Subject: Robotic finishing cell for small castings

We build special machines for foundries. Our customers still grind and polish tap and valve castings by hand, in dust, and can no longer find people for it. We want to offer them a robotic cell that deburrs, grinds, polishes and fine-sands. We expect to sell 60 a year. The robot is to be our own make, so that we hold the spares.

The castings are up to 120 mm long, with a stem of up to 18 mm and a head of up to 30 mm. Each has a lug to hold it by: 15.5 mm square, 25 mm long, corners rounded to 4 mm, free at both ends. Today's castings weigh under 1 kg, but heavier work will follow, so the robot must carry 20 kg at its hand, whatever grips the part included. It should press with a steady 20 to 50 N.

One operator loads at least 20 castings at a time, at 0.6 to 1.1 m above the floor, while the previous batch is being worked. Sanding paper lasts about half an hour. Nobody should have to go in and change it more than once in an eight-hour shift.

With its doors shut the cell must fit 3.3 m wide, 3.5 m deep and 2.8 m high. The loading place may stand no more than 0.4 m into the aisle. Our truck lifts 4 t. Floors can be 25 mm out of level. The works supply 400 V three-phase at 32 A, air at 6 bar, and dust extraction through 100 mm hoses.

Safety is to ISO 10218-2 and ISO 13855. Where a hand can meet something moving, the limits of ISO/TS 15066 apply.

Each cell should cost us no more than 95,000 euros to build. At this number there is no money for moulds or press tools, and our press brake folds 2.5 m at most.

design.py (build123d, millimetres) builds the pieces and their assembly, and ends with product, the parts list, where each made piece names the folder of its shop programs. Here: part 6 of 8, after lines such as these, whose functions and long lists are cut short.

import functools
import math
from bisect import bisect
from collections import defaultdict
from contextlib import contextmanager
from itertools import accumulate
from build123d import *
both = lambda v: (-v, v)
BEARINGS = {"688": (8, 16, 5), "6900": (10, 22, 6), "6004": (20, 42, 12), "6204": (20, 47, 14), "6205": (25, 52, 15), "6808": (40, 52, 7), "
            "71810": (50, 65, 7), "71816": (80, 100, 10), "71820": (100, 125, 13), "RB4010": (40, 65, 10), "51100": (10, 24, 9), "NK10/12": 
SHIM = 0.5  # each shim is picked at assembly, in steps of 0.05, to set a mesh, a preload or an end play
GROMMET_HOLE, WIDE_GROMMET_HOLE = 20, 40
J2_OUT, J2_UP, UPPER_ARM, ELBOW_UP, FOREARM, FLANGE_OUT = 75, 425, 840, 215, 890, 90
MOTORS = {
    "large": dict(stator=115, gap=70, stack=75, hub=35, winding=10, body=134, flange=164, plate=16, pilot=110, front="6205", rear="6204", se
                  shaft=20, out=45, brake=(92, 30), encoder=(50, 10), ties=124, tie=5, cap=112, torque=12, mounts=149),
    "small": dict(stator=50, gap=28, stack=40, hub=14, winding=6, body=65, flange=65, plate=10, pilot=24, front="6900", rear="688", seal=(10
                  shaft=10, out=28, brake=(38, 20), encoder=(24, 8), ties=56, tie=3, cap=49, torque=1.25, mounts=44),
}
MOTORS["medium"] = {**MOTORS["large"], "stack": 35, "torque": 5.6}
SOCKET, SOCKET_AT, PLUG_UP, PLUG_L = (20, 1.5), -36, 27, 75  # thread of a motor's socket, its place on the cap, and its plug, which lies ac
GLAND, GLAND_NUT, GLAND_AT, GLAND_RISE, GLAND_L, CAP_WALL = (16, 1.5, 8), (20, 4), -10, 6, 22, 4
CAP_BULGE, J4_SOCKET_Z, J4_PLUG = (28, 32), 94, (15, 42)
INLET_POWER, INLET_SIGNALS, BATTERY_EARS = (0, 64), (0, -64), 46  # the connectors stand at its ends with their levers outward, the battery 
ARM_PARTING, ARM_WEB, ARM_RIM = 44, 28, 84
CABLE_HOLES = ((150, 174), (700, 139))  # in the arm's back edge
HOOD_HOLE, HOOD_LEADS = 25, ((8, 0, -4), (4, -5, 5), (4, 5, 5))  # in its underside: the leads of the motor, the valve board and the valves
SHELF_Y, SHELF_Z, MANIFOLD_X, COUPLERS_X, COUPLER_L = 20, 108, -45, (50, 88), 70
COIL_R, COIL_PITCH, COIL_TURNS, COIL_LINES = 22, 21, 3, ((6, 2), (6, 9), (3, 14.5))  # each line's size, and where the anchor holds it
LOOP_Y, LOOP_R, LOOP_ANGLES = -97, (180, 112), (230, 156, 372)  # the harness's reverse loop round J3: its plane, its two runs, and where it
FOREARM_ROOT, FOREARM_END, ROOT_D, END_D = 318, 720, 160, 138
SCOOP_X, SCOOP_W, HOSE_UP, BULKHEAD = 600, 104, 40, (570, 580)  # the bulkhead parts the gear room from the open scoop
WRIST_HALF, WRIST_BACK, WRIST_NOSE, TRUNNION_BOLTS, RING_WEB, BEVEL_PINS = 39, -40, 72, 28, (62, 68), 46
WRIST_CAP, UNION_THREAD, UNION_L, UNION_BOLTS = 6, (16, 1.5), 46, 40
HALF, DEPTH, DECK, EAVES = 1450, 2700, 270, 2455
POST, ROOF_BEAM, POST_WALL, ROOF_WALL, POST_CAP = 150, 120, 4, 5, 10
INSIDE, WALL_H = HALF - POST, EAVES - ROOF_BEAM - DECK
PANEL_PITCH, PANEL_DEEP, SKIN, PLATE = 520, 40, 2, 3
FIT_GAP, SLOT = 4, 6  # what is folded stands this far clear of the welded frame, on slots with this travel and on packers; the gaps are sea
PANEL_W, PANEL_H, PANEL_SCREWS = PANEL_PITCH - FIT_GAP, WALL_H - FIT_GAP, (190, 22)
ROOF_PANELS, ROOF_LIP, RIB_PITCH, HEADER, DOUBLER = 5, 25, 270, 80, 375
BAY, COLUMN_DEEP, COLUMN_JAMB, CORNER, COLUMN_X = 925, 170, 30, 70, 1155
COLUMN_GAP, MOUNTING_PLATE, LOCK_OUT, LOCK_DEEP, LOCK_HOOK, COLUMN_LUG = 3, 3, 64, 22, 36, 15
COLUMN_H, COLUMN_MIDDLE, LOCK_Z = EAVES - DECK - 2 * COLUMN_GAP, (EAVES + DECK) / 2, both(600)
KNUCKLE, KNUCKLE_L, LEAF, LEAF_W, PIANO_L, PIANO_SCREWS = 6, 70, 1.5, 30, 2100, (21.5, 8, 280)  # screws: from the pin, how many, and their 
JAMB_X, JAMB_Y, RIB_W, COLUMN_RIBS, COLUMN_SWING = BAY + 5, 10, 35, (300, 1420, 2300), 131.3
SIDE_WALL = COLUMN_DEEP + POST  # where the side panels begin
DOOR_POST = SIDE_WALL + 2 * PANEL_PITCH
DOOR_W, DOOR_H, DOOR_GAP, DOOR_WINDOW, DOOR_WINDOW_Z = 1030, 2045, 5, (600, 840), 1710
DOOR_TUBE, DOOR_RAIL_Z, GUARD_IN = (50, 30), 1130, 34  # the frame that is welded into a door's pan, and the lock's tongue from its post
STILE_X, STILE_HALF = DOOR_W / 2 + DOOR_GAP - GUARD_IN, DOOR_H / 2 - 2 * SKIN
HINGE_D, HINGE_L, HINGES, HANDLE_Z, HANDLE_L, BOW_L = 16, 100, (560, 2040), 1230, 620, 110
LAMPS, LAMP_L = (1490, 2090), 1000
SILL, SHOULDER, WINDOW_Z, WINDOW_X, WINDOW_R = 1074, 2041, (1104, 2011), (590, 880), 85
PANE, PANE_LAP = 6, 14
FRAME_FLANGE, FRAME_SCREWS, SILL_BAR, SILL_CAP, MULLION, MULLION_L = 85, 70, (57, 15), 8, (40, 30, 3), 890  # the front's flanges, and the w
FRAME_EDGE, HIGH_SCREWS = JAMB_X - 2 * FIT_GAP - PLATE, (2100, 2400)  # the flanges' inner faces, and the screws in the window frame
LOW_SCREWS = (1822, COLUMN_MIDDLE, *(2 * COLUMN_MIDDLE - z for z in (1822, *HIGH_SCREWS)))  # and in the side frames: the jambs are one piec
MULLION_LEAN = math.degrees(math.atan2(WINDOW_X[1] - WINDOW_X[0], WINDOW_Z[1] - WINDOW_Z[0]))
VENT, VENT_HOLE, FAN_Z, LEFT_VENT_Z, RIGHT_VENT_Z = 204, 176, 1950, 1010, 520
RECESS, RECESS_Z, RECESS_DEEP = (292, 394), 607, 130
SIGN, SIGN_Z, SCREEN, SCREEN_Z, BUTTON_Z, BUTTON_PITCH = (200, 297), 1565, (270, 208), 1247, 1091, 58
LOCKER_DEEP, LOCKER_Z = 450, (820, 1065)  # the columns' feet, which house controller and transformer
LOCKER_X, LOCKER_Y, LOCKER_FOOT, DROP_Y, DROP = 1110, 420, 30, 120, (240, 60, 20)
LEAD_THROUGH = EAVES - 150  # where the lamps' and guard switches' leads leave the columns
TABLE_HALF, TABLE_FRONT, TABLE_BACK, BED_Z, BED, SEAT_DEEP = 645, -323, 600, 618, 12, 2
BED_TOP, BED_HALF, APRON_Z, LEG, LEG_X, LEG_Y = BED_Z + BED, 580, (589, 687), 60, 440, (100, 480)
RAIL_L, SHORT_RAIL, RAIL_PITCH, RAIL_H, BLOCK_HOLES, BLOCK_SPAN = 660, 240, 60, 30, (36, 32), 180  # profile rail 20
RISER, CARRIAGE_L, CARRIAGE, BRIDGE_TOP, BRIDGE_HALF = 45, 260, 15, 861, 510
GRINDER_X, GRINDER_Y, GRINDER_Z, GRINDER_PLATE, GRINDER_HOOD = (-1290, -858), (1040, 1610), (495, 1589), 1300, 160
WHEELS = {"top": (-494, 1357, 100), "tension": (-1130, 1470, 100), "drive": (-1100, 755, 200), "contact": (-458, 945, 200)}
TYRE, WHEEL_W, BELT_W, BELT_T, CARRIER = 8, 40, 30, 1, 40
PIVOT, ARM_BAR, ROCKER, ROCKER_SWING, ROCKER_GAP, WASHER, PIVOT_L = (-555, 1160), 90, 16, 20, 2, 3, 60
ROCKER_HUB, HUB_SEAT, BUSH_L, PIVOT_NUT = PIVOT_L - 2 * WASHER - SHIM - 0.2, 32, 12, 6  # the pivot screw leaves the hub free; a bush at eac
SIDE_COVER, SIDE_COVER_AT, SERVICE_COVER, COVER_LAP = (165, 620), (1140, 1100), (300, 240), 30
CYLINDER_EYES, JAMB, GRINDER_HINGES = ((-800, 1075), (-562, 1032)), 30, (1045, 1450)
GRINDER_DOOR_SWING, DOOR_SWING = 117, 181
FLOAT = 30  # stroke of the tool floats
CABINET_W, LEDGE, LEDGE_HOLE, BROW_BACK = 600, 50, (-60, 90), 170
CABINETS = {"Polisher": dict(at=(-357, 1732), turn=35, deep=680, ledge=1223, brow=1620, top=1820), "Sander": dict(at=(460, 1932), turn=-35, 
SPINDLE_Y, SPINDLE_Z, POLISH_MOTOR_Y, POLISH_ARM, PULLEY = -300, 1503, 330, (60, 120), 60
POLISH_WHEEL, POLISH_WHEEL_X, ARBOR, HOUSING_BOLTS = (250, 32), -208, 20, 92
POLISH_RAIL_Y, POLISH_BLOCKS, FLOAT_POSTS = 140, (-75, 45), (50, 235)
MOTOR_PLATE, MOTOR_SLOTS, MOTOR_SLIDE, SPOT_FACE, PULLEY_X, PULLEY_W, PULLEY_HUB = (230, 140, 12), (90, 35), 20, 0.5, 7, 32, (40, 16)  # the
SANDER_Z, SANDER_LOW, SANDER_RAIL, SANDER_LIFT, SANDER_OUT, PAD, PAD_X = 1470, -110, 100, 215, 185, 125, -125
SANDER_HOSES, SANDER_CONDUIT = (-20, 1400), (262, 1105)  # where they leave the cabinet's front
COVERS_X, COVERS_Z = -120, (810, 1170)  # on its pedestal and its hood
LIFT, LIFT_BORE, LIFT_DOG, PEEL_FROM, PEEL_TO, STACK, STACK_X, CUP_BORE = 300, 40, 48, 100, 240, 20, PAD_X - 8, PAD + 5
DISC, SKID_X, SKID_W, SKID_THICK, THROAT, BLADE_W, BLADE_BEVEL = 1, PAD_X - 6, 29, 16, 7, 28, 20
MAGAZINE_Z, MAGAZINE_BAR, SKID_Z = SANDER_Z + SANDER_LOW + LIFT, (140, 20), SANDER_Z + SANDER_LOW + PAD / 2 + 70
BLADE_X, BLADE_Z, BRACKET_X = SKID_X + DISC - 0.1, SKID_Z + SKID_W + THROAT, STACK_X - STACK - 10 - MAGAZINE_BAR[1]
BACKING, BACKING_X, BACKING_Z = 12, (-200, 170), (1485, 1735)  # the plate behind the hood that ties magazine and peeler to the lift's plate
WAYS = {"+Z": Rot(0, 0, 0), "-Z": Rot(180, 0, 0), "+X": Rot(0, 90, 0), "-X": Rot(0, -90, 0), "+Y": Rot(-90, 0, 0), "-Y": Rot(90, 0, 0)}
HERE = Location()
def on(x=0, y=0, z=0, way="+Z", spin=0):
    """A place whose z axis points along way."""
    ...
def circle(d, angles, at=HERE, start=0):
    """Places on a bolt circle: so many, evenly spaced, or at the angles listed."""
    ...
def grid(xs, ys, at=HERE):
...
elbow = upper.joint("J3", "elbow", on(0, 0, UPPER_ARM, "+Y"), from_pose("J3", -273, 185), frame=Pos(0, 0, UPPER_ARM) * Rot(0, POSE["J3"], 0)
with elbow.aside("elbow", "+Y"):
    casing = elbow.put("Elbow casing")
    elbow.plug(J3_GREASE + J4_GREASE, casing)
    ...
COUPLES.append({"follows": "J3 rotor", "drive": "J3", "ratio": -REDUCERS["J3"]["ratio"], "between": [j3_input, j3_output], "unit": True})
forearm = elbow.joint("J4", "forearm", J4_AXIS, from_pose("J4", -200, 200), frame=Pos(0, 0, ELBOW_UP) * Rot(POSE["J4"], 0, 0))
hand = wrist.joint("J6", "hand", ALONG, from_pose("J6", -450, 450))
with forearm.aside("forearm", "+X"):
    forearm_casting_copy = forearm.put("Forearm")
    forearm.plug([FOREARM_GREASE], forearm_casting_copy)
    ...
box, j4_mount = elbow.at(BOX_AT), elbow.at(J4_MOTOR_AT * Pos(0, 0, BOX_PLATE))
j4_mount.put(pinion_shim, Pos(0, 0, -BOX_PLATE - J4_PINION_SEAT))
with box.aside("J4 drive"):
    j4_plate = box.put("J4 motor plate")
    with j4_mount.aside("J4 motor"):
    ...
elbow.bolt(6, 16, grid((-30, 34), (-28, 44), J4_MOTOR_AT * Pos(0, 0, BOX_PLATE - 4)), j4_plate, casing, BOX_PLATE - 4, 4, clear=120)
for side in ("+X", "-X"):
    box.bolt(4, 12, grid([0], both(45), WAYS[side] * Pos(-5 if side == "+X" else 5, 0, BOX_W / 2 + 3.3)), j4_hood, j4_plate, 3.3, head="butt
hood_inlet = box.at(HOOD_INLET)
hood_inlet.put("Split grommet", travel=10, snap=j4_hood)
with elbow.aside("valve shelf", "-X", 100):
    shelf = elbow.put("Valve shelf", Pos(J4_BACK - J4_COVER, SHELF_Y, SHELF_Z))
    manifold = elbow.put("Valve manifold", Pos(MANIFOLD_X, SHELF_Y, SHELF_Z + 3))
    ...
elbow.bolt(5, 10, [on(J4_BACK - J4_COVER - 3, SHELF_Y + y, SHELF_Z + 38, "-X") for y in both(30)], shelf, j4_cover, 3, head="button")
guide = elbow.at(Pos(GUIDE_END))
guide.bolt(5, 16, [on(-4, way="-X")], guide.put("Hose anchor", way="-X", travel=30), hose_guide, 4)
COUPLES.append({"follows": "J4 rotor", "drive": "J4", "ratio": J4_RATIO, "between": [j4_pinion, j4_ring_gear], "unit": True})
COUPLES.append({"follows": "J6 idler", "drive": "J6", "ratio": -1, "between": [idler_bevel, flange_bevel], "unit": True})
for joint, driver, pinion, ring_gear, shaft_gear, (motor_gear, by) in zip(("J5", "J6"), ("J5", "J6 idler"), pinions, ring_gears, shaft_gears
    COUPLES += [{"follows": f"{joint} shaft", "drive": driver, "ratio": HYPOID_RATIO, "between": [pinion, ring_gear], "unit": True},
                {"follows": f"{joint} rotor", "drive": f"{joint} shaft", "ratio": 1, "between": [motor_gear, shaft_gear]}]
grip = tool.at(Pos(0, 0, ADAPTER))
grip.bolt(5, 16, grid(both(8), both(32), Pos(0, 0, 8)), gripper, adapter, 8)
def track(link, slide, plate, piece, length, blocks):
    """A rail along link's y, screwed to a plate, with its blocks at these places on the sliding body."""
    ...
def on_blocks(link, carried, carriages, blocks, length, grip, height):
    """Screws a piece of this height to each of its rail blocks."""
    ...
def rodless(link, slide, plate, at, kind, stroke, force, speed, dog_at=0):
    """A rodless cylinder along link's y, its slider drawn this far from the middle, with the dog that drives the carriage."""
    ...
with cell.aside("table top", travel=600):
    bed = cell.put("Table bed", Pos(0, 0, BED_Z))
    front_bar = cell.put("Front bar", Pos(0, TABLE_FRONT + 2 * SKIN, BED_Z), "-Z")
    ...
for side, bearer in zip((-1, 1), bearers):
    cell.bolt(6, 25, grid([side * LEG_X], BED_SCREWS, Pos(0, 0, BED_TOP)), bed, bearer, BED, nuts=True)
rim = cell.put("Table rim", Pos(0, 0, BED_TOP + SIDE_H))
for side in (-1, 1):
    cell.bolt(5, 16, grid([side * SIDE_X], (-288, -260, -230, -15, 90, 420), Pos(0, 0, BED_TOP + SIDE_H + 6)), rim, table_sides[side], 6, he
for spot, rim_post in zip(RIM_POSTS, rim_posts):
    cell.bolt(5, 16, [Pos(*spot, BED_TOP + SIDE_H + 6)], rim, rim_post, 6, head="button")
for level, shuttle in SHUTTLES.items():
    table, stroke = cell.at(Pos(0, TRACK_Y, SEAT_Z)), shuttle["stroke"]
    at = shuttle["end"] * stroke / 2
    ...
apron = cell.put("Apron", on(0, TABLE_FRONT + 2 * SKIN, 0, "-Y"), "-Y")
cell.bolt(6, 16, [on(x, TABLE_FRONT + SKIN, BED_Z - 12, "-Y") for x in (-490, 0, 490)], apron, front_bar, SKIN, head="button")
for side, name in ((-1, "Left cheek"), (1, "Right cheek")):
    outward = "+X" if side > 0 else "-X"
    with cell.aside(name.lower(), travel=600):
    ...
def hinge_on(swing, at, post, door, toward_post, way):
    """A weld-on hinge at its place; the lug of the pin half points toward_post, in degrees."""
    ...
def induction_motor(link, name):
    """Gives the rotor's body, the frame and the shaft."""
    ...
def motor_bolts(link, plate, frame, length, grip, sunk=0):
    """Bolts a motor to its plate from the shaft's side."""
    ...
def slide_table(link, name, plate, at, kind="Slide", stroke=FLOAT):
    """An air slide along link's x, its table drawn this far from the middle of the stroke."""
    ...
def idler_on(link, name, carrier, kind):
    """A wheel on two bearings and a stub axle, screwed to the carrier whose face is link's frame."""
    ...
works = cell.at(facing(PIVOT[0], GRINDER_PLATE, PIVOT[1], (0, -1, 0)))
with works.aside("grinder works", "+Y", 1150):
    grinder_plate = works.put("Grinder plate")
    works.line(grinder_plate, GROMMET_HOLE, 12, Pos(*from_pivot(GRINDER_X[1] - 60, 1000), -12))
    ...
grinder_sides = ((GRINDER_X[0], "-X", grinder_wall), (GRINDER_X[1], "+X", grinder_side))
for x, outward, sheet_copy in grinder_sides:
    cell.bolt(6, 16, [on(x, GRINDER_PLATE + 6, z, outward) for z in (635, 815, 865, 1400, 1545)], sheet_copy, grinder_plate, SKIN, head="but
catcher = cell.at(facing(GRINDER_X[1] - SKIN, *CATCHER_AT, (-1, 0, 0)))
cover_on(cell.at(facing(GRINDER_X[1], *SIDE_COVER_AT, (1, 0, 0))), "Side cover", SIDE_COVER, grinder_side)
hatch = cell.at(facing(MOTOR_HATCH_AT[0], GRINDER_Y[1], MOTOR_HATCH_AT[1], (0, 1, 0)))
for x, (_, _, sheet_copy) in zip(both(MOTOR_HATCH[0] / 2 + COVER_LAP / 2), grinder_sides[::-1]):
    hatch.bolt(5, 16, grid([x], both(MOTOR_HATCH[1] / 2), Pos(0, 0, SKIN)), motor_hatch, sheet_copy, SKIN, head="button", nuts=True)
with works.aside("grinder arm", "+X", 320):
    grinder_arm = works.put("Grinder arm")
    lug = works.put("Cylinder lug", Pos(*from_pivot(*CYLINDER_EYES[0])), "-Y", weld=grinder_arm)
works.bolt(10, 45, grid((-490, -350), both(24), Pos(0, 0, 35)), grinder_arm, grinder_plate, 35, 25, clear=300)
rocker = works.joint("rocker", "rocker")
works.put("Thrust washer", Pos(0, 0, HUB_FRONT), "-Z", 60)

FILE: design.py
with rocker.aside("rocker", "-Z", 60):
    rocker_plate = rocker.put("Rocker", Pos(0, 0, CARRIER - ROCKER))
    rocker_hub = rocker.put("Rocker hub", way="-Z", press=rocker_plate)
    for z, way in ((HUB_FRONT - BUSH_L, "+Z"), (HUB_FRONT - ROCKER_HUB, "-Z")):
        rocker.put("Rocker bush", Pos(0, 0, z), way, press=rocker_hub)
under_head = works.at(Pos(0, 0, CARRIER + ROCKER_GAP - PIVOT_L))
under_head.put("Thrust washer", Pos(0, 0, SHIM), "-Z", 60)
under_head.put(shim(17, 24), way="-Z", travel=60)  # sets the hub's end play; from the same set as the wrist shafts' shims
works.screw_in("Pivot screw", on(z=CARRIER + ROCKER_GAP, way="-Z"), grinder_arm, 12, 18, clear=PIVOT_L + 20)
works.put(hex_nut(12), Pos(0, 0, 60 - PIVOT_NUT), travel=20)  # locks it
eyes = [from_pivot(*eye) for eye in CYLINDER_EYES]
barrel_at = Pos(*eyes[0], CARRIER) * Rot(0, 0, math.degrees(math.atan2(eyes[1][1] - eyes[0][1], eyes[1][0] - eyes[0][0])))
barrel = works.joint("rocker cylinder", "rocker cylinder", barrel_at)
piston = barrel.joint("belt float", "rocker rod", on(0, 0, 17, "+X"), (4 - ROCKER_SWING, 4), "slide", HERE)
float_by = works.step([barrel.copy("Round barrel"), piston.copy("Round rod")])
works.screw_in("Eye screw", Pos(*eyes[0], CARRIER), lug, 6, 11)
rocker.screw_in("Eye screw", Pos(*eyes[1], CARRIER), rocker_plate, 6, 11, clear=50)
LOOPS.append({"between": ["rocker rod", "rocker"], "at": works.point(*eyes[1], CARRIER + 17), "axis": works.way("+Z")})
STOPS += [{"joint": "belt float", "at": end, "between": float_by[::-1]} for end in (4 - ROCKER_SWING, 4)]
drive("belt float", float_by, 295, 295, 100)
idlers += [idler_on(rocker.at(Pos(*from_pivot(*WHEELS[name][:2]), CARRIER)), name, rocker_plate, kind) for name, kind in (("top", "Small"), ("contact", "Contact"))]
abrasive_belt = works.step([works.copy("Abrasive belt")], None, in_place="wound")[0]  # endless: it is slipped edgewise through the casing's slits and over the wheels
COUPLES += [{"follows": name, "drive": "belt drive", "between": [rim, drive_wheel], "belt": abrasive_belt} for name, rim in idlers]
with cell.aside("grinder hood"):
    grinder_hood = cell.put("Grinder hood", on(GRINDER_X[0], sum(GRINDER_Y) / 2, GRINDER_Z[1] + GRINDER_HOOD, "-Z"))
    hood_ends = [cell.put("Grinder hood end", on(GRINDER_X[0], y, GRINDER_Z[1] + PLATE, "-Y"), weld=grinder_hood) for y in (GRINDER_Y[0] + 7, GRINDER_Y[1] - 7 + SKIN)]
    grinder_lid = grinder_foot.put("Grinder lid", on(z=GRINDER_Z[1] + PLATE - DECK, way="-Z"), "-Z", weld=hood_ends)
    cell.put("Hood handle", on(GRINDER_X[0] + 225, GRINDER_Y[0] + 160, GRINDER_Z[1] + GRINDER_HOOD, spin=90), weld=grinder_hood)
    cell.put("Toggle latch", on(GRINDER_X[1] - 28, GRINDER_Y[0] + 7 - SKIN, GRINDER_Z[1] + 42, "-Y"), "-Y", weld=hood_ends[0])
for (x, outward, sheet_copy), pitch in zip(grinder_sides, (220, 160)):
    cell.bolt(5, 16, [on(x, sum(GRINDER_Y) / 2 + y, GRINDER_Z[1] - 13, outward) for y in (-pitch, 0, pitch)], sheet_copy, grinder_lid, SKIN, head="button", nuts=True)
hinge = Pos(GRINDER_X[0] + JAMB + DOOR_GAP / 2, GRINDER_Y[0] - HINGE_D / 2)
swing = cell.joint("grinder door", "grinder door", hinge * WAYS["-Z"], (0, GRINDER_DOOR_SWING), frame=HERE, holds_by="hand", lifts_off=True)  # the knob's magnet keeps it shut
leaf = swing.at(on(GRINDER_X[0] + JAMB + DOOR_GAP, GRINDER_Y[0] + SKIN, GRINDER_Z[0], "-Y"))
with leaf.aside("grinder door", travel=100):
    grinder_door = leaf.put("Grinder door")
    leaf.bolt(6, 16, [on(345, 630, 0, "-Z")], grinder_door, leaf.put("Door knob", Pos(345, 630, SKIN)), SKIN, head="button")
for z in GRINDER_HINGES:
    hinge_on(swing, hinge * Pos(0, 0, z), grinder_wall, grinder_door, 180, "-Y")
STOPS.append({"joint": "grinder door", "at": 0, "between": [grinder_door, grinder_side]})

# The polisher
stand_at = cabinets["Polisher"]
float_at = stand_at.at(Pos(0, 0, SPINDLE_Z))
floating = float_at.joint("wheel float", "polisher arm", on(way="+Y"), (0, FLOAT), "slide", HERE)
line = Pos(POLISH_ARM[0] / 2, POLISH_RAIL_Y, -POLISH_ARM[1] / 2 - RAIL_H)
polish_blocks = track(float_at.at(line), floating, float_bed, "Short rail", SHORT_RAIL, POLISH_BLOCKS)
with floating.aside("polisher arm"):
    polisher_arm = floating.put("Polisher arm")
    float_lug = floating.put("Float lug", Pos(POLISH_ARM[0], 60, 0), "+X", weld=polisher_arm)
    jack_at = floating.at(Pos(0, POLISH_MOTOR_Y - MOTOR_PLATE[0] / 2 - MOTOR_SLIDE / 2 - 6))
    jack_lug = jack_at.put("Jack lug", way="-X", weld=polisher_arm)
on_blocks(floating.at(line), polisher_arm, polish_blocks, POLISH_BLOCKS, 10, 5, POLISH_ARM[1])  # down through the tube, while it is still empty
spindle_belt = floating.put("Spindle belt", on(way="+X"), "+Y", 820)
spindle_at = floating.at(on(0, SPINDLE_Y, 0, "+X"))
spinning = spindle_at.joint("polishing wheel", "polishing wheel")
spindle_pulley = spinning.put("Pulley", Pos(0, 0, PULLEY_X), "-Z")
with spindle_at.aside("spindle", "-Z", 200):
    spindle = spinning.put("Spindle")
    spinning.put(parallel_key(8, 7, 28), on(8, 0, PULLEY_X + 18, "+X"), "+X", press=spindle)
hub_screw = on(0, -PULLEY_HUB[0] / 2, PULLEY_W + PULLEY_HUB[1] / 2, "-Y")
spinning.at(Pos(0, 0, PULLEY_X)).lock(spindle_pulley, 6, 8, hub_screw)  # through the tube's open end
for piece, at, size, seat in (("Spindle housing", on(z=SPOT_FACE, way="-Z"), "6205", 90), ("Tail housing", Pos(0, 0, POLISH_ARM[0] - SPOT_FACE), "6204", 24)):
    end, floats = spindle_at.at(at), piece == "Tail housing"
    with end.aside(piece.lower(), travel=280):
        housing = end.put(piece)
        if floats:
            end.put("Preload spring", Pos(0, 0, seat + BEARINGS[size][2] + PRELOAD_ROOM), "-Z")
        end.bearing(size, Pos(0, 0, seat), spinning, None if floats else housing, spindle, "-Z")
        if not floats:
            end.put(shaft_seal(*MOTORS["large"]["seal"]), Pos(0, 0, 105), press=housing)
    end.bolt(5, 16, circle(HOUSING_BOLTS, 4, Pos(0, 0, 11), 45), housing, polisher_arm, 11, 1, clear=260)
plate_at = floating.at(on(0, POLISH_MOTOR_Y, 0, "-X", -90))
with plate_at.aside("polisher drive", travel=100):  # its pulley goes into the slack belt; then the jack screw pushes it back, and its four screws are tightened
    motor_at = plate_at.at(Pos(0, 0, MOTOR_PLATE[2]))
    polish_motor, polish_frame, polish_shaft = induction_motor(motor_at, "polisher motor")
    on_shaft = polish_motor.at(Pos(0, 0, -MOTOR_PLATE[2] - PULLEY_X - PULLEY_W))
    motor_pulley = on_shaft.put("Pulley", way="-Z", press=polish_shaft)
    on_shaft.lock(motor_pulley, 6, 8, hub_screw)
    motor_bolts(motor_at, plate_at.put("Motor plate", way="-Z"), polish_frame, 20, 4, MOTOR_PLATE[2] - 4)
plate_at.bolt(8, 20, grid(*map(both, MOTOR_SLOTS), Pos(0, 0, MOTOR_PLATE[2])), [], polisher_arm, MOTOR_PLATE[2], clear=280)
jack_at.bolt(8, 40, [on(-7.5, MOTOR_SLIDE / 2 + 6 - 40, 0, "-Y")], [], jack_lug, 40 - MOTOR_SLIDE / 2 - 6 - 12)
spinning.put("Wheel flange", Pos(0, 0, POLISH_WHEEL_X), "-Z", 80)
spinning.put("Polishing wheel", on(z=POLISH_WHEEL_X, way="-Z"), "-Z", 80)
outer_face = POLISH_WHEEL_X - POLISH_WHEEL[1]
spinning.put("Wheel flange", on(z=outer_face, way="-Z"), "-Z", 80)
# The wheel turns the way that tightens this screw.
spinning.bolt(10, 25, [on(z=outer_face - 17, way="-Z")], spinning.put("Axle cap", on(z=outer_face - 12, way="-Z"), "-Z", 50), spindle, 6)
floating.put("Tube plug", on(POLISH_ARM[0] / 2, SPINDLE_Y - 70, 0, "-Y"), "-Y", 50, press=polisher_arm)
push = on(POLISH_ARM[0] + 22, 70 + FLOAT + 7, -134, "-Y")
push_by = float_at.step([float_at.copy("Compact barrel", push), floating.copy("Compact rod", push)], "+X")
float_at.bolt(5, 50, [push * on(19, y, z, "+X") for y, z in ((-25, -12), (25, -52))], push_by[0], float_bed, 43, 5)
floating.bolt(8, 20, [push * Pos(0, 0, FLOAT + 17)], float_lug, push_by[1], 10)
drive("wheel float", push_by, 483, 483, 100)
STOPS += [{"joint": "wheel float", "at": end, "between": push_by[::-1]} for end in (0, FLOAT)]
COUPLES.append({"follows": "polishing wheel", "drive": "polisher motor", "between": [spindle_pulley, motor_pulley], "belt": spindle_belt})

# The cabinets' hoods, and the sander on the front of its own
hoods, flanks = {}, {}


def weld_hood(name):
    c, here = CABINETS[name], cabinets[name]
    hoods[name] = here.put(f"{name} hood", Pos(0, 0, c["top"]) * Rot(0, 180, 0))
    for side in (-1, 1):
        piece = "Polisher hatch side" if (name, side) == ("Polisher", -1) else f"{name} side"
        flanks[name, side] = here.put(piece, facing(side * CABINET_W / 2 - PLATE * (side > 0), 0, c["ledge"], (1, 0, 0)), "+X" if side > 0 else "-X", weld=hoods[name])


with cell.aside("polisher hood", travel=650):
    weld_hood("Polisher")
front = cabinets["Sander"].at(on(way="-Y"))
with cell.aside("sander"):
    weld_hood("Sander")
    front.line(hoods["Sander"], WIDE_GROMMET_HOLE, PLATE, Pos(*SANDER_HOSES, -PLATE))
    front.line(hoods["Sander"], WIDE_GROMMET_HOLE, PLATE, Pos(*SANDER_CONDUIT, -PLATE))
    cover_on(front.at(Pos(COVERS_X, COVERS_Z[1])), "Service cover", SERVICE_COVER, hoods["Sander"])
    sander_plate = front.put("Sander plate", Pos(0, SANDER_Z))
    front.bolt(8, 20, grid((SANDER_RAIL + 50, SANDER_LIFT + 50), (-300, 0, 300), on(0, SANDER_Z, -PLATE, "-Z")), hoods["Sander"], sander_plate, PLATE)
    lift_at = front.at(Pos(0, SANDER_Z, CARRIAGE))
    lift = lift_at.joint("sander lift", "sander lift", on(way="+Y"), (0, LIFT), "slide", HERE)
    blocks, line = [SANDER_LOW + y for y in both(BLOCK_SPAN / 2)], Pos(SANDER_RAIL, 0)
    carriages = track(lift_at.at(line), lift, sander_plate, "Rail", RAIL_L, blocks)
    sander_riser = lift.put("Riser", line * Pos(0, SANDER_LOW, RAIL_H))
    on_blocks(lift.at(line), sander_riser, carriages, blocks, 35, 29, RISER)
    rodless(lift_at.at(Pos(SANDER_LIFT, SANDER_LOW + LIFT / 2)), lift, sander_plate, -LIFT / 2, "Lift", LIFT, 754, 300, LIFT_DOG)
    head = lift.at(Pos(0, SANDER_LOW, RAIL_H + RISER))
    sander_carriage = head.put("Sander carriage")
    head.bolt(6, 25, grid([SANDER_RAIL], both(30), Pos(0, 0, 8)), sander_carriage, sander_riser, 8, CARRIAGE - 8)
    pressing, press_table = slide_table(head.at(on(130 + FLOAT / 2 - 5, 0, CARRIAGE, spin=180)), "sander float", sander_carriage, -FLOAT / 2)
    sander_axis = Link(pressing.name, front.frame * on(0, SANDER_Z + SANDER_LOW, SANDER_OUT, "-X"))
    sanding = sander_axis.joint("sanding pad", "sanding pad")
    sander_by = sander_axis.step([sander_axis.copy("Sander motor"), sanding.copy("Sander rotor")], "+X")
    sander_axis.bolt(5, 20, [on(-32, y, z, "+X") for y in both(40) for z in (-176, -112)], sander_by[0], press_table, 8)
    sanding.screw_in("Sanding pad", Pos(0, 0, 104), sander_by[1], 8, 12)
    drive("sanding pad", sander_by, 1.2, 3, 36000)
    backing = front.put("Backing plate", Pos(0, 0, -PLATE - BACKING), "-Z", 30)

    def behind(into, xs, ys, length):
        """Screws from inside the hood, through the backing plate and the hood."""
        places = grid(xs, [-y for y in ys], on(z=-PLATE - BACKING, way="-Z"))
        front.bolt(8, length, places, backing, into, PLATE + BACKING)
        for at in places:
            front.ask(hoods["Sander"], "clear", at * Pos(0, 0, -BACKING), 8, PLATE, 0)

    behind(sander_plate, (SANDER_RAIL - 25, SANDER_RAIL + 50), (BACKING_Z[0] + 25, BACKING_Z[1] - 25), 30)
    with front.aside("magazine", travel=100):
        holder, thick = front.at(on(BRACKET_X, MAGAZINE_Z, 0, "+X", 180)), MAGAZINE_BAR[1]
        bracket = holder.put("Magazine bracket")
        cup = holder.put("Magazine cup", Pos(SANDER_OUT, 0, thick))
        holder.bolt(5, 20, grid(both(30), [0], on(SANDER_OUT, 0, 7.5, "-Z")), bracket, cup, thick - 7.5, 7.5)
        liner = holder.put("Cup liner", Pos(SANDER_OUT, 0, thick + 10), glue=cup)
        holder.put("Disc stack", Pos(SANDER_OUT, 0, thick + 10), press=liner)
    behind(bracket, [BRACKET_X + thick / 2], [MAGAZINE_Z + y for y in (-55, 0, 55)], 30)
    with front.aside("peeler", travel=100):
        peeler_arm = front.put("Peeler arm", on(SKID_X, BLADE_Z, 0, "-X"))
        blade = front.at(on(BLADE_X, BLADE_Z, 0, "-X"))
        blade.step([blade.copy(shim(6, 12), at * Pos(0, 0, PLATE)) for at in BLADE_SCREWS], "-Z", 20)  # they set the knife against the skid
        blade.bolt(6, 16, [at * WAYS["-Z"] for at in BLADE_SCREWS], blade.put("Peeler", way="-Z", travel=70), peeler_arm, PLATE + SHIM, head="button")
    behind(peeler_arm, [SKID_X - SKID_THICK / 2], (SKID_Z + 12, BLADE_Z + 12), 30)
for (name, side), flank in flanks.items():
    c = CABINETS[name]
    cabinets[name].bolt(6, 16, [on(side * CABINET_W / 2, y, c["ledge"] - 28, "+X" if side > 0 else "-X") for y in (60, c["deep"] - 60)], flank, ledges[name], PLATE, head="button", nuts=True)
filler = stand_at.at(facing(POLISH_ARM[0] / 2, 0, (SPINDLE_Z - POLISH_ARM[1] / 2 - 4 + POLISHER["ledge"]) / 2, (0, -1, 0)))
filler.bolt(5, 16, grid(both(50), both(80), Pos(0, 0, SKIN)), filler.put("Hood filler", travel=450), hoods["Polisher"], SKIN, head="button", nuts=True)
hatch = stand_at.at(facing(-CABINET_W / 2, POLISH_MOTOR_Y, SPINDLE_Z, (-1, 0, 0)))
with hatch.aside("polisher hatch", travel=30):
    polisher_hatch = hatch.put("Polisher hatch")
    hatch.put("Motor dome", on(z=SKIN + DOME[1], way="-Z"), weld=polisher_hatch)
    hatch.bolt(5, 10, grid([195], both(BOW_L / 2), on(0, -50, 0, "-Z")), polisher_hatch, hatch.put("Bow handle", Pos(195, -50, SKIN)), SKIN, head="button")

for y in (-135, 40):
    hatch.ask(polisher_hatch, "clear", Pos(262, y, SKIN), 6, SKIN, 0)
    hatch.rivet_nuts(6, [Pos(262, y, 0)], flanks["Polisher", -1])
    hatch.put("Star knob", Pos(262, y, SKIN), travel=20)
hatch.bolt(5, 16, grid([-245], (-135, 150), Pos(0, 0, SKIN)), polisher_hatch, flanks["Polisher", -1], SKIN, head="button", nuts=True)
for side in (-1, 1):
    hatch = cabinets["Sander"].at(facing(side * CABINET_W / 2, 230, SANDER["ledge"] + 480, (side, 0, 0)))
    hatch.bolt(5, 16, grid(both(155), both(320), Pos(0, 0, SKIN)), hatch.put("Sander hatch", travel=30), flanks["Sander", side], SKIN, head="button", nuts=True)


def wall_panel(at, beam):
    """at: the middle of the opening's outer face, its z pointing into the cell and its y up. The panel stands on the deck."""
    wall = cell.at(at * Pos(0, -FIT_GAP / 2))
    with wall.aside(f"wall panel {len(PLACES['Wall panel']) + 1}", "-Z", 100):
        panel = wall.put("Wall panel")
        wall.put("Wall rib", Pos(0, 0, SKIN), weld=panel)
        wall.put("Panel header", Pos(0, (PANEL_H - HEADER) / 2 - SKIN, PANEL_DEEP - SKIN), weld=panel)
    for foot, top in zip(panel_screws(-1), panel_screws(1)):
        x = foot.position.X
        wall.bolt(5, 10, [foot], [], decks[1 if wall.point(x)[0] > 0 else -1], SKIN, head="button")
        wall.put(packer(FIT_GAP), top * Pos(0, 0, -SKIN - FIT_GAP) * Rot(0, 0, -90), "-Z", 40)
        wall.bolt(5, 16, [top], [], beam, SKIN + FIT_GAP, head="button", way=[(0, 0, HEADER + 20), (-0.8 * x, 0, 0), (0, 400, 0)])


# The columns: the devices on their welded plates, then the doors with what they carry, then controller and transformer in their lockers
column_hinges = {side: Pos(side * (JAMB_X - KNUCKLE / 2), SKIN + LEAF - KNUCKLE / 2, COLUMN_MIDDLE) * Rot(0, 90 - 90 * side, 0) for side in (-1, 1)}
column_doors = {side: cell.joint(f"{which} column", f"{which} column", column_hinges[side] * WAYS["-Z"], (0, COLUMN_SWING), frame=HERE, holds_by="hand",
                                 after={f"{which} column lock {k + 1}": 90 * side for k in range(len(LOCK_Z))}) for side, which in ((-1, "left"), (1, "right"))}
column_faces = {side: swing.at(on(side * COLUMN_X, 0, 0, "-Y")) for side, swing in column_doors.items()}
recess, shell_stud = column_faces[-1].at(Pos(0, RECESS_Z, -SKIN - RECESS_DEEP)), column_faces[1].at(on(-140, 700, -SKIN, "-Z", 180))
rear_corner.bolt(5, 10, grid([0], both(79), Pos(0, 0, 14)), rear_corner.put("Main switch", Pos(0, 0, 10)), switch_pad, 4, head="button")
for side, which in ((-1, "Left"), (1, "Right")):
    swing, facade, back = column_doors[side], column_faces[side], panels[side]
    back.line(mounting_plates[side], WIDE_GROMMET_HOLE, MOUNTING_PLATE, Pos(0, LEAD_THROUGH, -MOUNTING_PLATE))
    for unit, (_, (w, h, _), _, spots) in (ELECTRICS if side > 0 else PNEUMATICS).items():
        for x, z in spots:
            back.bolt(4, 12, grid([x], both(h / 2 + 8), Pos(0, z, 4)), back.put(unit, Pos(x, z)), mounting_plates[side], 4, head="button")
    for lug_at, lug in column_lugs[side]:
        lug_at.screw_in("Eye screw", Pos(LOCK_OUT - LOCK_HOOK, 0, COLUMN_LUG), lug, 6, 11)
    with facade.aside(f"{which.lower()} column", [(0, 20, 0), (0, 0, 500)]):  # a foam strip seals it all round
        shell = facade.put(f"{which} column", Pos(0, DECK, -SKIN))
        corner = swing.put("Column corner", Plane((side * HALF, COLUMN_DEEP, COLUMN_MIDDLE), x_dir=(0, -1, 0), z_dir=(-side, 0, 0)).location, "+Y", weld=shell)
        ribs = [swing.put("Column rib", Pos(side * HALF, 0, z) * Rot(0, 90 - 90 * side, 0) * Pos(0, 0, -PLATE / 2), (-side, 1, 0), 40, weld=[shell, corner]) for z in COLUMN_RIBS]
        fixed_leaf, _ = cell.step([cell.copy("Fixed leaf", column_hinges[side]), swing.copy("Moving leaf", column_hinges[side], weld=shell)], "+Y", 40)
        for k, z in enumerate(LOCK_Z):  # both hooks open downward, so that one lock turns to the left and one to the right
            lock = swing.at(Plane((side * HALF, COLUMN_DEEP - LOCK_OUT, COLUMN_MIDDLE + z), x_dir=(0, 1, 0), z_dir=(side, 0, 0)).location)
            key = lock.joint(f"{swing.name} lock {k + 1}", f"{swing.name} lock {k + 1}", span=sorted((0, 90 * side)))
            JOINTS[-1]["holds_by"] = lock_body, insert = lock.step([lock.copy("Lock body", Rot(0, 0, 45 * side - 45)), key.copy("Lock insert")], travel=40)
            STOPS.extend({"joint": key.name, "at": end, "between": [insert, lock_body]} for end in (0, 90 * side))
            lock.put("Ring nut", on(z=-SKIN, way="-Z"), "-Z", 30)
            key.put("Lock cam", HERE if side > 0 else on(z=-2 * LOCK_DEEP - 4.05, way="-Z"), "-Z", 20)
            key.bolt(5, 10, [on(z=-LOCK_DEEP - 4, way="-Z")], [], insert, 0.5, head="button")
        if side < 0:
            air_recess = recess.put("Air recess", way="-Z", weld=shell)
            recess.line(air_recess, GROMMET_HOLE, SKIN, AIR_OUTLET)
            recess.bolt(6, 16, grid((0, 100), [-30], on(way="-Z")), air_recess, recess.put("Air set", Pos(35, 30, SKIN)), SKIN, head="button")
        else:
            shell_stud.put("Earth stud", travel=40, weld=shell)
            facade.put("Warning plate", Pos(0, SIGN_Z), glue=shell)
            touch, glass = facade.step([facade.copy(piece, Pos(0, SCREEN_Z)) for piece in ("Touch panel", "Touch screen")])
            join("glue", glass, touch)
            facade.bolt(4, 12, grid(both(SCREEN[0] / 2 - 8), both(SCREEN[1] / 2 - 30), on(0, SCREEN_Z, -SKIN, "-Z")), shell, touch, SKIN, head="button")
            for k, piece in enumerate(("Selector", "Reset button", "Stop button", "Start button", "Emergency stop")):
                facade.put(piece, Pos((k - 2) * BUTTON_PITCH, BUTTON_Z))
                facade.put("Ring nut", on((k - 2) * BUTTON_PITCH, BUTTON_Z, -SKIN, "-Z"), "-Z", 70)
        for piece, z in (("Filter fan", FAN_Z), ("Louvred vent", RIGHT_VENT_Z if side > 0 else LEFT_VENT_Z)):
            facade.bolt(4, 12, grid(both(VENT / 2 - 6), both(VENT / 2 - 20), on(0, z, -SKIN, "-Z")), shell, facade.put(piece, Pos(0, z)), SKIN, head="button")
    out, count, pitch = PIANO_SCREWS
    cell.at(column_hinges[side]).bolt(5, 16, [on(KNUCKLE / 2 - LEAF, out, pitch * (k - (count - 1) / 2), "-X") for k in range(count)], fixed_leaf, jambs[side], LEAF, head="button", nuts=True)
    STOPS.append({"joint": swing.name, "at": 0, "between": [ribs[1], posts[side][0][0]]})
    unit = cell.put("Robot controller" if side > 0 else "Transformer", Pos(side * LOCKER_X, LOCKER_Y, DECK))
    cell.bolt(8, 20, grid(both(100), both(137), Pos(side * LOCKER_X, LOCKER_Y, DECK + 4)), unit, decks[side], 4)
    locker_y = COLUMN_DEEP + MOUNTING_PLATE
    upright = lambda x: Plane((side * x - SKIN * (side < 0), locker_y, DECK), x_dir=(0, 1, 0), z_dir=(1, 0, 0)).location
    with cell.aside(f"{which.lower()} locker", [(0, 20, 0), (0, 0, 900)]):  # its seams are sealed, and a foam strip lies under its edges
        cover = cell.put(f"{which} locker", upright(BAY))
        cell.put("Locker side", upright(INSIDE - 2 * SKIN), (side, 0, 0), weld=cover)
    cell.bolt(6, 16, grid([side * (BAY - 18)], (40, LOCKER_DEEP / 2, LOCKER_DEEP - 40), Pos(0, locker_y, DECK + SKIN)), cover, decks[side], SKIN, head="button")

# The front is one weldment, which stands on the table's posts and is screwed to both jambs over packers
bay, side_frames = cell.at(on(0, PLATE, DECK, "-Y")), {}
with cell.aside("front", travel=2300):
    window_frame = bay.put("Window frame")
    sill_bar = cell.put("Sill bar", Pos(0, PLATE, SILL), "+Y", weld=window_frame)
    for side, which in ((-1, "Left"), (1, "Right")):
        foot = on(side * (SILL_HALF - 3), PLATE + MULLION[1] / 2, SILL + SILL_BAR[1], spin=90 - 90 * side)
        mullion = cell.put("Mullion", foot * Rot(0, MULLION_LEAN, 0), "+Y", weld=[window_frame, sill_bar])
        side_frames[side] = cell.put(f"{which} side frame", on(0, PLATE, DECK, "-Y"), (side, 0, 0), weld=mullion)
    bay.put("Window pane", Pos(0, 0, -PANE), "-Z", glue=window_frame)
    for side, frame in side_frames.items():
        bay.put("Side pane", Pos(0, 0, -PANE) if side > 0 else Rot(0, 180, 0), "-Z", glue=frame)
for side in side_frames:
    cell.bolt(8, 30, grid([side * (TABLE_HALF - LEG / 2 - 2) + x for x in both(13)], [45], Pos(0, 0, SILL + SILL_BAR[1])), sill_bar, sill_caps[side], SILL_BAR[1])
    heads, gap = frame_screws(side, LOW_SCREWS + HIGH_SCREWS), JAMB_X - FRAME_EDGE - PLATE
    for under in range(gap, 0, -FIT_GAP):
        bay.step([bay.copy(packer(FIT_GAP), at * Pos(0, 0, -PLATE - under) * Rot(0, 0, 90 * side)) for at in heads], "-Z", 40)
    bay.bolt(6, 25, heads, [], jambs[side], PLATE + gap, nuts=True)

# Walls, doors and roof
middle = DECK + WALL_H / 2
with cell.aside("roof frame"):
    roof_beams = {side: cell.put("Side roof beam", Pos(side * (HALF - POST / 2), (DEPTH + COLUMN_DEEP) / 2, DECK + WALL_H)) for side in (-1, 1)}
    sides = list(roof_beams.values())
    for y, spin in ((COLUMN_DEEP + POST / 2 + 10, 180), (DEPTH - POST / 2, 0)):
        across = cell.at(on(0, y, DECK + WALL_H, spin=spin))
        roof_beams["rear"] = across.put("Cross roof beam", weld=sides)
        for end in (-1, 1):
            cleat = across.at(on(end * (INSIDE - 60), -POST / 2, ROOF_BEAM / 2, "-Y"))
            cleat.bolt(6, 16, grid([-end * 16 + x for x in both(22)], both(40), Pos(0, 0, PLATE)), cleat.put("Beam cleat", travel=30), roof_beams["rear"], PLATE, head="button")
    for y in range(2 * RIB_PITCH, DEPTH - POST, RIB_PITCH):
        cell.put("Roof rib", Pos(0, y, EAVES - 40), weld=sides)
for side, row in posts.items():
    for _, cap, top in row:
        cell.bolt(10, 25, grid(both(40), [25], top * Pos(0, 0, ROOF_WALL)), roof_beams[side], cap, ROOF_WALL, ROOF_BEAM - ROOF_WALL)
for k in range(-2, 3):
    wall_panel(facing(k * PANEL_PITCH, DEPTH, middle, (0, -1, 0)), roof_beams["rear"])
for side, which in ((-1, "left"), (1, "right")):
    for k in range(2):
        wall_panel(facing(side * HALF, SIDE_WALL + (k + 0.5) * PANEL_PITCH, middle, (-side, 0, 0)), roof_beams[side])
    doorway = cell.at(facing(side * HALF, DOOR_POST + POST + DOOR_GAP + DOOR_W / 2, middle, (-side, 0, 0)))
    door_stop = cell.put("Door stop", Pos(side * (HALF - PANEL_DEEP - 20), DOOR_POST + POST + 12.5, HANDLE_Z - 60), "+Y", weld=posts[side][1][0])
    switch_at = cell.at(facing(side * (HALF - PANEL_DEEP - 20), DOOR_POST + POST + 25, HANDLE_Z, (0, 1, 0)))
    switch_at.bolt(5, 35, grid([0], both(44), Pos(0, 0, 20)), switch_at.put("Guard switch"), door_stop, 20)
    hinge = Pos(side * (HALF + HINGE_D / 2), DEPTH - POST - DOOR_GAP / 2)
    swing = cell.joint(f"{which} door", f"{which} door", hinge * WAYS["+Z" if side > 0 else "-Z"], (0, DOOR_SWING), frame=HERE, holds_by="hand")  # the guard lock's bolt keeps it shut until 5 s after a stop; the standstill monitors that must free it are not in yet
    STOPS.append({"joint": swing.name, "at": 0, "between": [f"Door-{1 + (side > 0)}", door_stop]})
    leaf = Link(swing.name, doorway.frame)
    with leaf.aside(f"{which} door", "-Z"):
        door = leaf.put("Door")
        stiles = [leaf.put("Door stile", Pos(x, 0, SKIN), weld=door) for x in both(-side * STILE_X)]
        for y in (*both(STILE_HALF - DOOR_TUBE[0] / 2), DOOR_RAIL_Z - middle):
            leaf.put("Door rail", Pos(0, y, SKIN), weld=[door, *stiles])
        leaf.put("Door pane", Pos(0, DOOR_WINDOW_Z - middle, SKIN), glue=door)
        handle_x = side * (DOOR_W / 2 - 80)
        pull = leaf.put("Bow handle", on(handle_x, HANDLE_Z - middle, 0, "-Z"), "-Z")  # opens it from outside
        leaf.bolt(5, 10, grid([handle_x], both(BOW_L / 2), Pos(0, HANDLE_Z - middle, SKIN)), door, pull, SKIN, head="button")
        handle = leaf.put("Door handle", Pos(handle_x, HANDLE_Z - middle, SKIN))
        leaf.bolt(6, 16, grid([handle_x], both(HANDLE_L / 2), on(0, HANDLE_Z - middle, 0, "-Z")), door, handle, SKIN, head="button")
        keeper = leaf.at(Pos(side * STILE_X, HANDLE_Z - middle, SKIN + DOOR_TUBE[1]))  # inside the cell, where the lock covers its screws
        keeper.bolt(5, 16, grid([0], both(34), Pos(0, 0, GUARD_FOOT)), keeper.put("Guard actuator"), stiles[0], GUARD_FOOT, head="one-way", nuts=True)
    for z in HINGES:
        hinge_on(swing, hinge * Pos(0, 0, z), posts[side][2][0], door, 90, (side, 0, 0))
for k in range(ROOF_PANELS):
    y = (k + 0.5) * DEPTH / ROOF_PANELS
    with cell.aside(f"roof {k + 1}"):
        roofs = {side: cell.put("Roof panel", on(side * HALF / 2, y, EAVES, spin=90 - 90 * side)) for side in (-1, 1)}
        for lamp_y in (v for v in LAMPS if abs(v - y) < DEPTH / ROOF_PANELS / 2):
            lamp = cell.put("Tube lamp", on(0, lamp_y, EAVES, "-Z"), "-Z")
            for side, roof in roofs.items():
                cell.bolt(6, 16, [Pos(side * (LAMP_L / 2 - 25), lamp_y, EAVES + SKIN)], roof, lamp, SKIN, head="button")
    for side, roof in roofs.items():
        cell.bolt(5, 10, grid([side * (HALF - POST / 2)], both(80), Pos(0, y, EAVES + SKIN)), roof, roof_beams[side], SKIN, head="button")

# ---------------------------------------------------------------- cables and hoses

BLACK_LEAD, EARTH_LEAD, WHITE_HOSE, BLUE_HOSE = "black rubber", "#9cc020 plastic", "#f0f4f4 plastic", "blue plastic"


def strand(route, wide, high):
    """One cable of a harness; each row is (link, point, way, the way in which the harness is wide)."""
    points = []
    for link, spot, way, across in route:
        across = Vector(across).normalized()
        points.append(link.via(*(Vector(spot) + across * wide + Vector(way).normalized().cross(across) * high), way))
    return points


X, Y, Z = (1, 0, 0), (0, 1, 0), (0, 0, 1)
(low_x, low_y), (high_x, high_y) = CABLE_HOLES
(loop_out, loop_in), (loop_start, loop_turn, loop_end) = LOOP_R, LOOP_ANGLES


def round_j3(radius, angle, way):
    """A row of the harness in its loop; angles count from the upper arm's direction, and way is 1 or -1 round the axis, or 0 toward it."""
    return upper.at(Pos(0, LOOP_Y, UPPER_ARM) * Rot(0, angle, 0)), (0, 0, radius), (way, 0, abs(way) - 1), Y


UP_THE_BASE = [(stand, (-90, 0, 72), X, Y), (stand, (0, 0, 132), Z, Y), (turret, (0, 0, 268), Z, Y)]
UP_THE_ARM = [(link, Vector(spot) - 6 * Vector(way).cross(Vector(across)), way, across) for link, spot, way, across in UP_THE_BASE] + [
    (turret, (-44, -14, 318), (-1, -0.7, 0.1), Z), (turret, (-170, -70, 320), (-1, -0.5, 0), Z), (turret, (-310, -140, 350), (-0.2, -0.5, 1), Y),
    (beam, (low_x - 2, low_y + 30, ARM_PARTING), (0.05, -1, 0), Z), (beam, (low_x + 4, low_y - 40, ARM_PARTING), (0.3, -1, 0), Z), (beam, (260, 100, ARM_PARTING), X, Z),
    (beam, (620, 70, ARM_PARTING), X, Z), (beam, (high_x - 3, high_y - 28, ARM_PARTING), (0.2, 1, 0), Z), (beam, (high_x, high_y + 24, ARM_PARTING), Y, Z),
    (upper, (-225, -150, UPPER_ARM - 95), (0, 0.5, 1), (0, -1, 0)), (upper, (-178, LOOP_Y - 8, UPPER_ARM - 50), (1, 0.3, -0.1), Y),
    *(round_j3(loop_out, angle, -1) for angle in (loop_start, 205, 180, loop_turn)), round_j3((loop_out + loop_in) / 2, loop_turn - 13, 0),
    *(round_j3(loop_in, angle, 1) for angle in range(loop_turn, loop_end + 1, 36))]
BACK_DOWN = [(elbow, (-30, -58, 96), (-0.1, 1, 0), X), (elbow, (-72, -16, 80), (-1, 0.3, -0.8), Y), (elbow, (-112, 6, 0), (0, 0.2, -1), Y), (elbow, (-96, 24, -62), (0.6, 0.3, -1), Y)]
TO_THE_BOX = BACK_DOWN + [(elbow, (90, 110, -95), (1, 0.4, 0.2), Y)]
INTO_J4 = [(elbow, (124, 0, ELBOW_UP - 8), X, Y), (forearm, (235, 0, -6), X, Y)]
in_bundle = lambda radius, angle: strand(UP_THE_ARM, radius * math.cos(math.radians(angle)), radius * math.sin(math.radians(angle)))


def from_connector(plug, up, across):
    return inlet.via(plug[0] + up, plug[1] + across, -6, "-Z")


def plug_on(mount, size="large"):
    return mount.via(SOCKET_AT + PLUG_L, 0, motor_levels(MOTORS[size])[-1] + PLUG_UP, "-X")


def to_union(y, up=0):
    """Through the forearm's conduit, out of its scoop, and in a loop over the fork to the rotary union."""
    return [elbow.via(120, y, 228 + up, "+X"), forearm.via(290, y, 20 + up, (1, 0, 0.15)), forearm.via(350, y, HOSE_UP + up, "+X"), forearm.via(SCOOP_X, y, HOSE_UP + up, "+X"),
            forearm.via(FOREARM_END, 2 * y, 78 + up, (1, 0, 0.4)), forearm.via(850, 2.5 * y, 128 + 2 * up, "+X"), rear.via(2.4 * up, 2.7 * y, UNION_L, "-Z")]


def coiled(k):
    """Through the anchor and round the guide: one of the three lines of the spiral that pays out what J5 draws."""
    turns = [guide.at(Pos(COIL_LINES[k][1] + COIL_PITCH * step / 6, 0) * Rot(60 * step, 0, 0)) for step in range(6 * COIL_TURNS - 1)]
    return [*(guide.via(COIL_LINES[k][1], y, COIL_R, "-Y") for y in (10, -1)), *(turn.via(0, 0, COIL_R, (COIL_PITCH, -2 * math.pi * COIL_R, 0)) for turn in turns[1:]), guide.via(110 + 4 * k, 34, 20 + 6 * k, (1, 0.2, 0.1))]


backward = lambda points: [[body, spot, [-v for v in way]] for body, spot, way in points[::-1]]
cable(12, BLACK_LEAD, from_connector(INLET_POWER, 22, 0), *strand(UP_THE_BASE, 7, 12.5), turret.via(-34, -14, 350, (-1, -0.6, 0.9)), turret.via(-120, -26, 425, (-1, 0.2, 0.5)),
      turret.via(-180, 45, 475, (-0.2, 1, 0.2)), plug_on(j1_mount))
cable(12, BLACK_LEAD, from_connector(INLET_POWER, -22, 0), *strand(UP_THE_BASE, -7, 12.5), turret.via(14, 45, 318, (0.2, 1, 0.3)), turret.via(60, 120, 335, (1, 1, 0.2)), turret.via(160, 180, 385, (0.4, 0.3, 1)),
      plug_on(j2_mount))
cable(10, BLACK_LEAD, from_connector(INLET_POWER, 0, 0), *in_bundle(0, 0), *strand(BACK_DOWN[:3], 0, 0), j3_end.via(-62, -66, 36, (0.3, 0.7, 0.7)), j3_end.via(-50, -54, 75, (0.3, 0, 1)),
      j3_end.via(-10, -66, 125, (1, 0, 0.8)), j3_end.via(48, -44, 160, (0.8, 1, 0.3)), plug_on(j3_mount, "medium"))
motor_lead, board_lead, valve_lead = ([hood_inlet.via(x, y, z, "-Z") for z in (8, -5)] for _, x, y in HOOD_LEADS)

cable(8, BLACK_LEAD, from_connector(INLET_POWER, 10, -10), *in_bundle(9.2, 0), *strand(TO_THE_BOX[:4], 9.2, 0), *strand(TO_THE_BOX[4:], 4, 0), *motor_lead, box.via(0, 34, 27, "-Y"),
      j4_mount.at(J4_SOCKET_SEAT).via(J4_PLUG[1], 0, J4_PLUG[0], "-X"))
cable(4, BLACK_LEAD, from_connector(INLET_SIGNALS, 8, 4), *in_bundle(7.2, 180), *strand(TO_THE_BOX[:4], -7.2, 0), *strand(TO_THE_BOX[4:], -4, 0), *board_lead, box.via(-12, 70, 18, (0, -0.4, -1)))
for angle, wide, coupler, mount in zip((120, 240), (-13, 13), couplers, wrist_mounts):  # torsion cable: it takes J4's twist between its coupler and its gland
    cable(8, BLACK_LEAD, from_connector(INLET_POWER, wide / 2 - 8, -10), *in_bundle(9.2, angle), coupler.via(-45, -95, 20, (1, 0.1, 0.1)), coupler.via(0, -COUPLER_L / 2, 20, "+Y"))
    cable(8, BLACK_LEAD, coupler.via(0, COUPLER_L / 2, 20, "+Y"), coupler.via(-6, 76, 62 + wide / 2, (-0.2, 0, 1)), *strand(INTO_J4, -wide, 0), *(mount.at(GLAND_SEAT).via(0, 0, z, "-Z") for z in (GLAND_L, -12)))
cable(4, BLACK_LEAD, box.via(12, 70, 18, (0, 0.4, 1)), *backward(valve_lead), elbow.via(150, 150, -10, (-1, 0, 0.3)), elbow.via(105, 135, 110, (-0.6, -0.1, 1)),
      elbow.via(10, 100, 160, (-0.6, -1, 0)), elbow.via(-3, 60, 160, "-Y"))  # valve board to manifold
cable(3, BLACK_LEAD, from_connector(INLET_SIGNALS, 0, 10), inlet.via(0, -26, -30, "+Y"), battery.via(0, 0, 6, "+Z"))  # to the battery board
cable(3, BLACK_LEAD, from_connector(INLET_SIGNALS, 16, 4), *in_bundle(6.7, 300), elbow.via(-50, -62, 136, (-0.5, 0.8, 0.4)), elbow.via(-120, -26, 180, (-0.4, 0.1, 1)), *coiled(2), *to_union(0, 4.4))  # the jaw switches
for k, y in enumerate(both(4)):
    cable(6, WHITE_HOSE, elbow.via(MANIFOLD_X - 42, SHELF_Y - 4.5 * y, 191, "+Z"), elbow.via(-107, 5 - 4.5 * y, 222, (-0.8, -0.6, 0)), *coiled(k), *to_union(y))
for d, finish, x, y in ((4, WHITE_HOSE, 0, -3), (4, WHITE_HOSE, 0, 3), (3, BLACK_LEAD, 4, 0)):  # these turn with the flange
    cable(d, finish, hand.via(x, y, WRIST_BACK + 10, "+Z"), grip.via(x, y, 12, "+Z"))


def terminal(unit, k=0, end=-1, x=0, inward=False):
    """Where a lead leaves, or enters, the bottom (-1) or top (1) of a unit on a mounting plate."""
    side, (_, (_, h, depth), _, spots) = (1, ELECTRICS[unit]) if unit in ELECTRICS else (-1, PNEUMATICS[unit])
    return panels[side].via(spots[k][0] + x, spots[k][1] + end * h / 2, depth / 2, (0, -end if inward else end, 0))


def duct(z, way, side=1, out=60):
    """A point of the wireway at the outer edge of a mounting plate."""
    return panels[side].via(side * 170, z, out, (0, way, 0))


def under_deck(start, end, shift=0):
    """Down through one hole of the deck, along under the beams, and up through another."""
    (ax, ay), (bx, by) = start, end
    way = Vector(bx - ax, by - ay).normalized()
    return [cell.via(ax + shift, ay, DECK, "-Z"), cell.via(ax + shift + 60 * way.X, ay + 60 * way.Y, 80, way), cell.via(bx + shift - 60 * way.X, by - 60 * way.Y, 80, way), cell.via(bx + shift, by, DECK, "+Z")]


def beside(spot, k, r=11):
    """Place k of the six round a grommet's middle, or with k = 0 the middle."""
    return [v + r * bool(k) * f(math.radians(60 * k)) for v, f in zip(spot, (math.cos, math.sin))]


def over_hinge(side, z):
    """From a column's door to its mounting plate, in a slack loop beside the hinge."""
    return [column_faces[side].via(-side * 125, z, -28, (-side * 0.5, -1, 0)), cell.via(side * (JAMB_X + COLUMN_JAMB + 25), COLUMN_DEEP / 2, z - 110, "+Y"), panels[side].via(-side * 122, z - 10, 30, (side * 0.5, 1, 0))]


def down_the_plate(unit, k, x, to, shift):
    """From a unit of the right column down in front of the others, and under the deck."""
    return [terminal(unit, k, x=x), panels[1].via(shift, 850, 112, "-Y"), panels[1].via(shift, 480, 100, "-Y"), *under_deck(RIGHT_DROP, to, shift)]


def three_phases(a, i, a_end, b, k, b_end, x=0):
    """Single cores of 6 square mm, which the main breaker protects."""
    for pole in (-14, 0, 14):
        cable(5.5, BLACK_LEAD, terminal(a, i, a_end, pole), terminal(b, k, b_end, x + (-pole if a_end == b_end else pole), True))


up_the_left = lambda out: [duct(380, 1, -1, out), duct(900, 1, -1, out)]
RIGHT_DROP, LEFT_DROP, CONTROLLER, TRANSFORMER = (LOCKER_X, DROP_Y), (-LOCKER_X, DROP_Y), (LOCKER_X, LOCKER_Y), (-LOCKER_X, LOCKER_Y)
STOP_RELAY, CURTAIN_RELAY = range(2)

# Mains, earth, and the wiring of the right column
cable(20, BLACK_LEAD, cell.via(HALF - 50, DEPTH + 200, 10, "-Y"), rear_corner.via(-25, -1300, 50, "+Y"), rear_corner.via(-25, -70, 50, "+Y"))
cable(20, BLACK_LEAD, rear_corner.via(25, -70, 50, "-Y"), rear_corner.via(25, -1250, 50, "-Y"), cell.via(1200, DEPTH - 100, 10, "-Y"), cell.via(1010, 500, 10, "-Y"), cell.via(1010, DROP_Y, 200, "+Z"),
      cell.via(1005, 95, 570, "+Z"), terminal("Breaker", inward=True))
cable(5.5, EARTH_LEAD, terminal("Terminal row", x=100), panels[1].via(112, 400, 12, "+X"), earth_stud.via(0, -20, 4.5, "+Y"))
cable(4, EARTH_LEAD, shell_stud.via(0, -20, 4.5, "-Y"), *over_hinge(1, 500), terminal("Terminal row", x=-115, inward=True))
three_phases("Breaker", 0, 1, "Contactor", 0, 1)
three_phases("Contactor", 0, -1, "Contactor", 1, -1)
for pole in (-14, 0, 14):  # on to the terminal row, which feeds the inverters' breakers
    cable(5.5, BLACK_LEAD, terminal("Contactor", 1, 1, pole), panels[1].via(70 + pole, 835, 85, "+Z"), panels[1].via(70 + pole, 740, 104, "-Y"), terminal("Terminal row", 0, 1, 70 + pole, True))
cable(10, BLACK_LEAD, terminal("Breaker", 0, 1, 28), panels[1].via(0, 878, 16, "+X"), terminal("Branch breaker", 3, 1, inward=True))  # the transformer's, ahead of the contactors
cable(12, BLACK_LEAD, terminal("Branch breaker", 3), panels[1].via(165, 640, 60, "-Y"), panels[1].via(165, 480, 70, "-Y"), *under_deck(RIGHT_DROP, TRANSFORMER, -60))
cable(14, BLACK_LEAD, *under_deck(TRANSFORMER, CONTROLLER, 60))
cable(10, BLACK_LEAD, terminal("Breaker", 0, 1, -28), terminal("Power supply", x=-25, inward=True))
for k in range(3):
    out, top = 28 + 11 * k, ELECTRICS["Branch breaker"][3][k]
    cable(10, BLACK_LEAD, terminal("Terminal row", 0, 1, 100 + 11 * k), duct(700, 1, 1, out), duct(1840, 1, 1, out), panels[1].via(top[0] + 40, top[1] + 125 - 12 * k, out, "-X"), terminal("Branch breaker", k, 1, inward=True))
    cable(10, BLACK_LEAD, terminal("Branch breaker", k), terminal("Inverter", k, 1, inward=True))
    cable(3, BLACK_LEAD, terminal("Plc", 0, 1, 40 * (k - 1)), terminal("Inverter", k, -1, 20, True))
    cable(4, BLACK_LEAD, terminal("Safety relay", STOP_RELAY, 1, 5 * k - 18), panels[1].via(5 * k - 110, 1180, 40, "+Y"), panels[1].via(5 * k - 110, 1330, 40, "+Y"), terminal("Inverter", k, -1, 6, True))
    for d, finish, x in ((6, BLUE_HOSE, 0), (3, BLACK_LEAD, 12)):
        cable(d, finish, terminal("Valve island", 0, 1, 45 * (k - 1) + x), terminal("Proportional regulator", k, x=x, inward=True))

# 24 V, the two safety circuits, and the PLC's links
cable(6, BLACK_LEAD, terminal("Power supply", x=20), panels[1].via(-55, 780, 60, "-Y"), terminal("Terminal row", 0, 1, -55, True))
cable(4, BLACK_LEAD, terminal("Power supply", 0, 1, -20), terminal("Plc", 0, -1, -78, True))
cable(6, BLACK_LEAD, terminal("Terminal row", x=-10), *under_deck(RIGHT_DROP, LEFT_DROP, -10), *up_the_left(6), terminal("Valve island", x=-96, inward=True))
cable(5, BLACK_LEAD, terminal("Plc", x=-66), panels[1].via(-66, 1030, 128, "-Y"), *down_the_plate("Plc", 0, -66, LEFT_DROP, -72)[2:], *up_the_left(13), terminal("Valve island", x=-88, inward=True))
cable(5, BLACK_LEAD, terminal("Plc", x=-58), panels[1].via(-58, 1030, 128, "-Y"), *down_the_plate("Plc", 0, -58, CONTROLLER, -48)[2:])
for k in (STOP_RELAY, CURTAIN_RELAY):
    cable(4, BLACK_LEAD, terminal("Power supply", 0, 1, 30 - 10 * k), terminal("Safety relay", k, 1, -2, True))
    cable(3, BLACK_LEAD, terminal("Safety relay", k, 1, 4), terminal("Plc", 0, -1, 30 * k - 45, True))
    cable(5, BLACK_LEAD, *down_the_plate("Safety relay", k, -18, CONTROLLER, 70 * k - 38))
    cable(4, BLACK_LEAD, terminal("Safety relay", STOP_RELAY, x=12 + 6 * k), terminal("Contactor", k, 1, -20, True))
cable(5, BLACK_LEAD, *down_the_plate("Safety relay", CURTAIN_RELAY, -10, LEFT_DROP, 22), *up_the_left(20)[:1], duct(820, 1, -1, 20), panels[-1].via(0, 850, 30, "+X"), terminal("Shuttle safety valve", x=-20, inward=True))


def out_of_recess(x, radius):
    """From the air set to the mounting plate, over an arch beside the hinge that lets the door swing."""
    arch = panels[-1].at(Pos(96, 950, 120))
    return [recess.at(AIR_OUTLET).via(x, 0, 0, "+Z"), arch.via(-radius, 0, 0, "+Y"), arch.via(0, radius, 0, "+X"), arch.via(radius, 0, 0, "-Y"), arch.via(radius, -65, -2, "-Y")]


cable(5, BLACK_LEAD, *down_the_plate("Safety relay", STOP_RELAY, -10, LEFT_DROP, -24), *up_the_left(27)[:1], duct(790, 1, -1, 27), panels[-1].via(0, 825, 52, "+X"),
      *backward([recess.via(-5, 56, 46, "+Y"), recess.via(60, 140, 46, "+X"), *out_of_recess(-5.2, 44), panels[-1].via(110, 825, 72, (-1, -0.2, -0.6))]))  # the dump valve
from_desk = lambda k: [column_faces[1].via(-152, 1150, -44 - 4.5 * k, "+Y"), cell.via(992, 92, 1310 - 4.5 * k, "+Y"), panels[1].via(-122, 1160, 28 + 4.5 * k, "-Y"),
                       panels[1].via(-80, 1100 + 4.5 * k, 28 + 4.5 * k, "+X")]  # an arch beside the hinge
cable(5, BLACK_LEAD, column_faces[1].via(70, SCREEN_Z - 60, -36, "-Z"), *from_desk(5), terminal("Plc", 0, -1, 76, True))
for k in range(5):
    cable(3, BLACK_LEAD, column_faces[1].via((k - 2) * BUTTON_PITCH, BUTTON_Z, -52, "-Z"), *from_desk(k), terminal("Plc", 0, -1, 15 * k + 10, True) if k < 4 else terminal("Safety relay", STOP_RELAY, 1, 18, True))
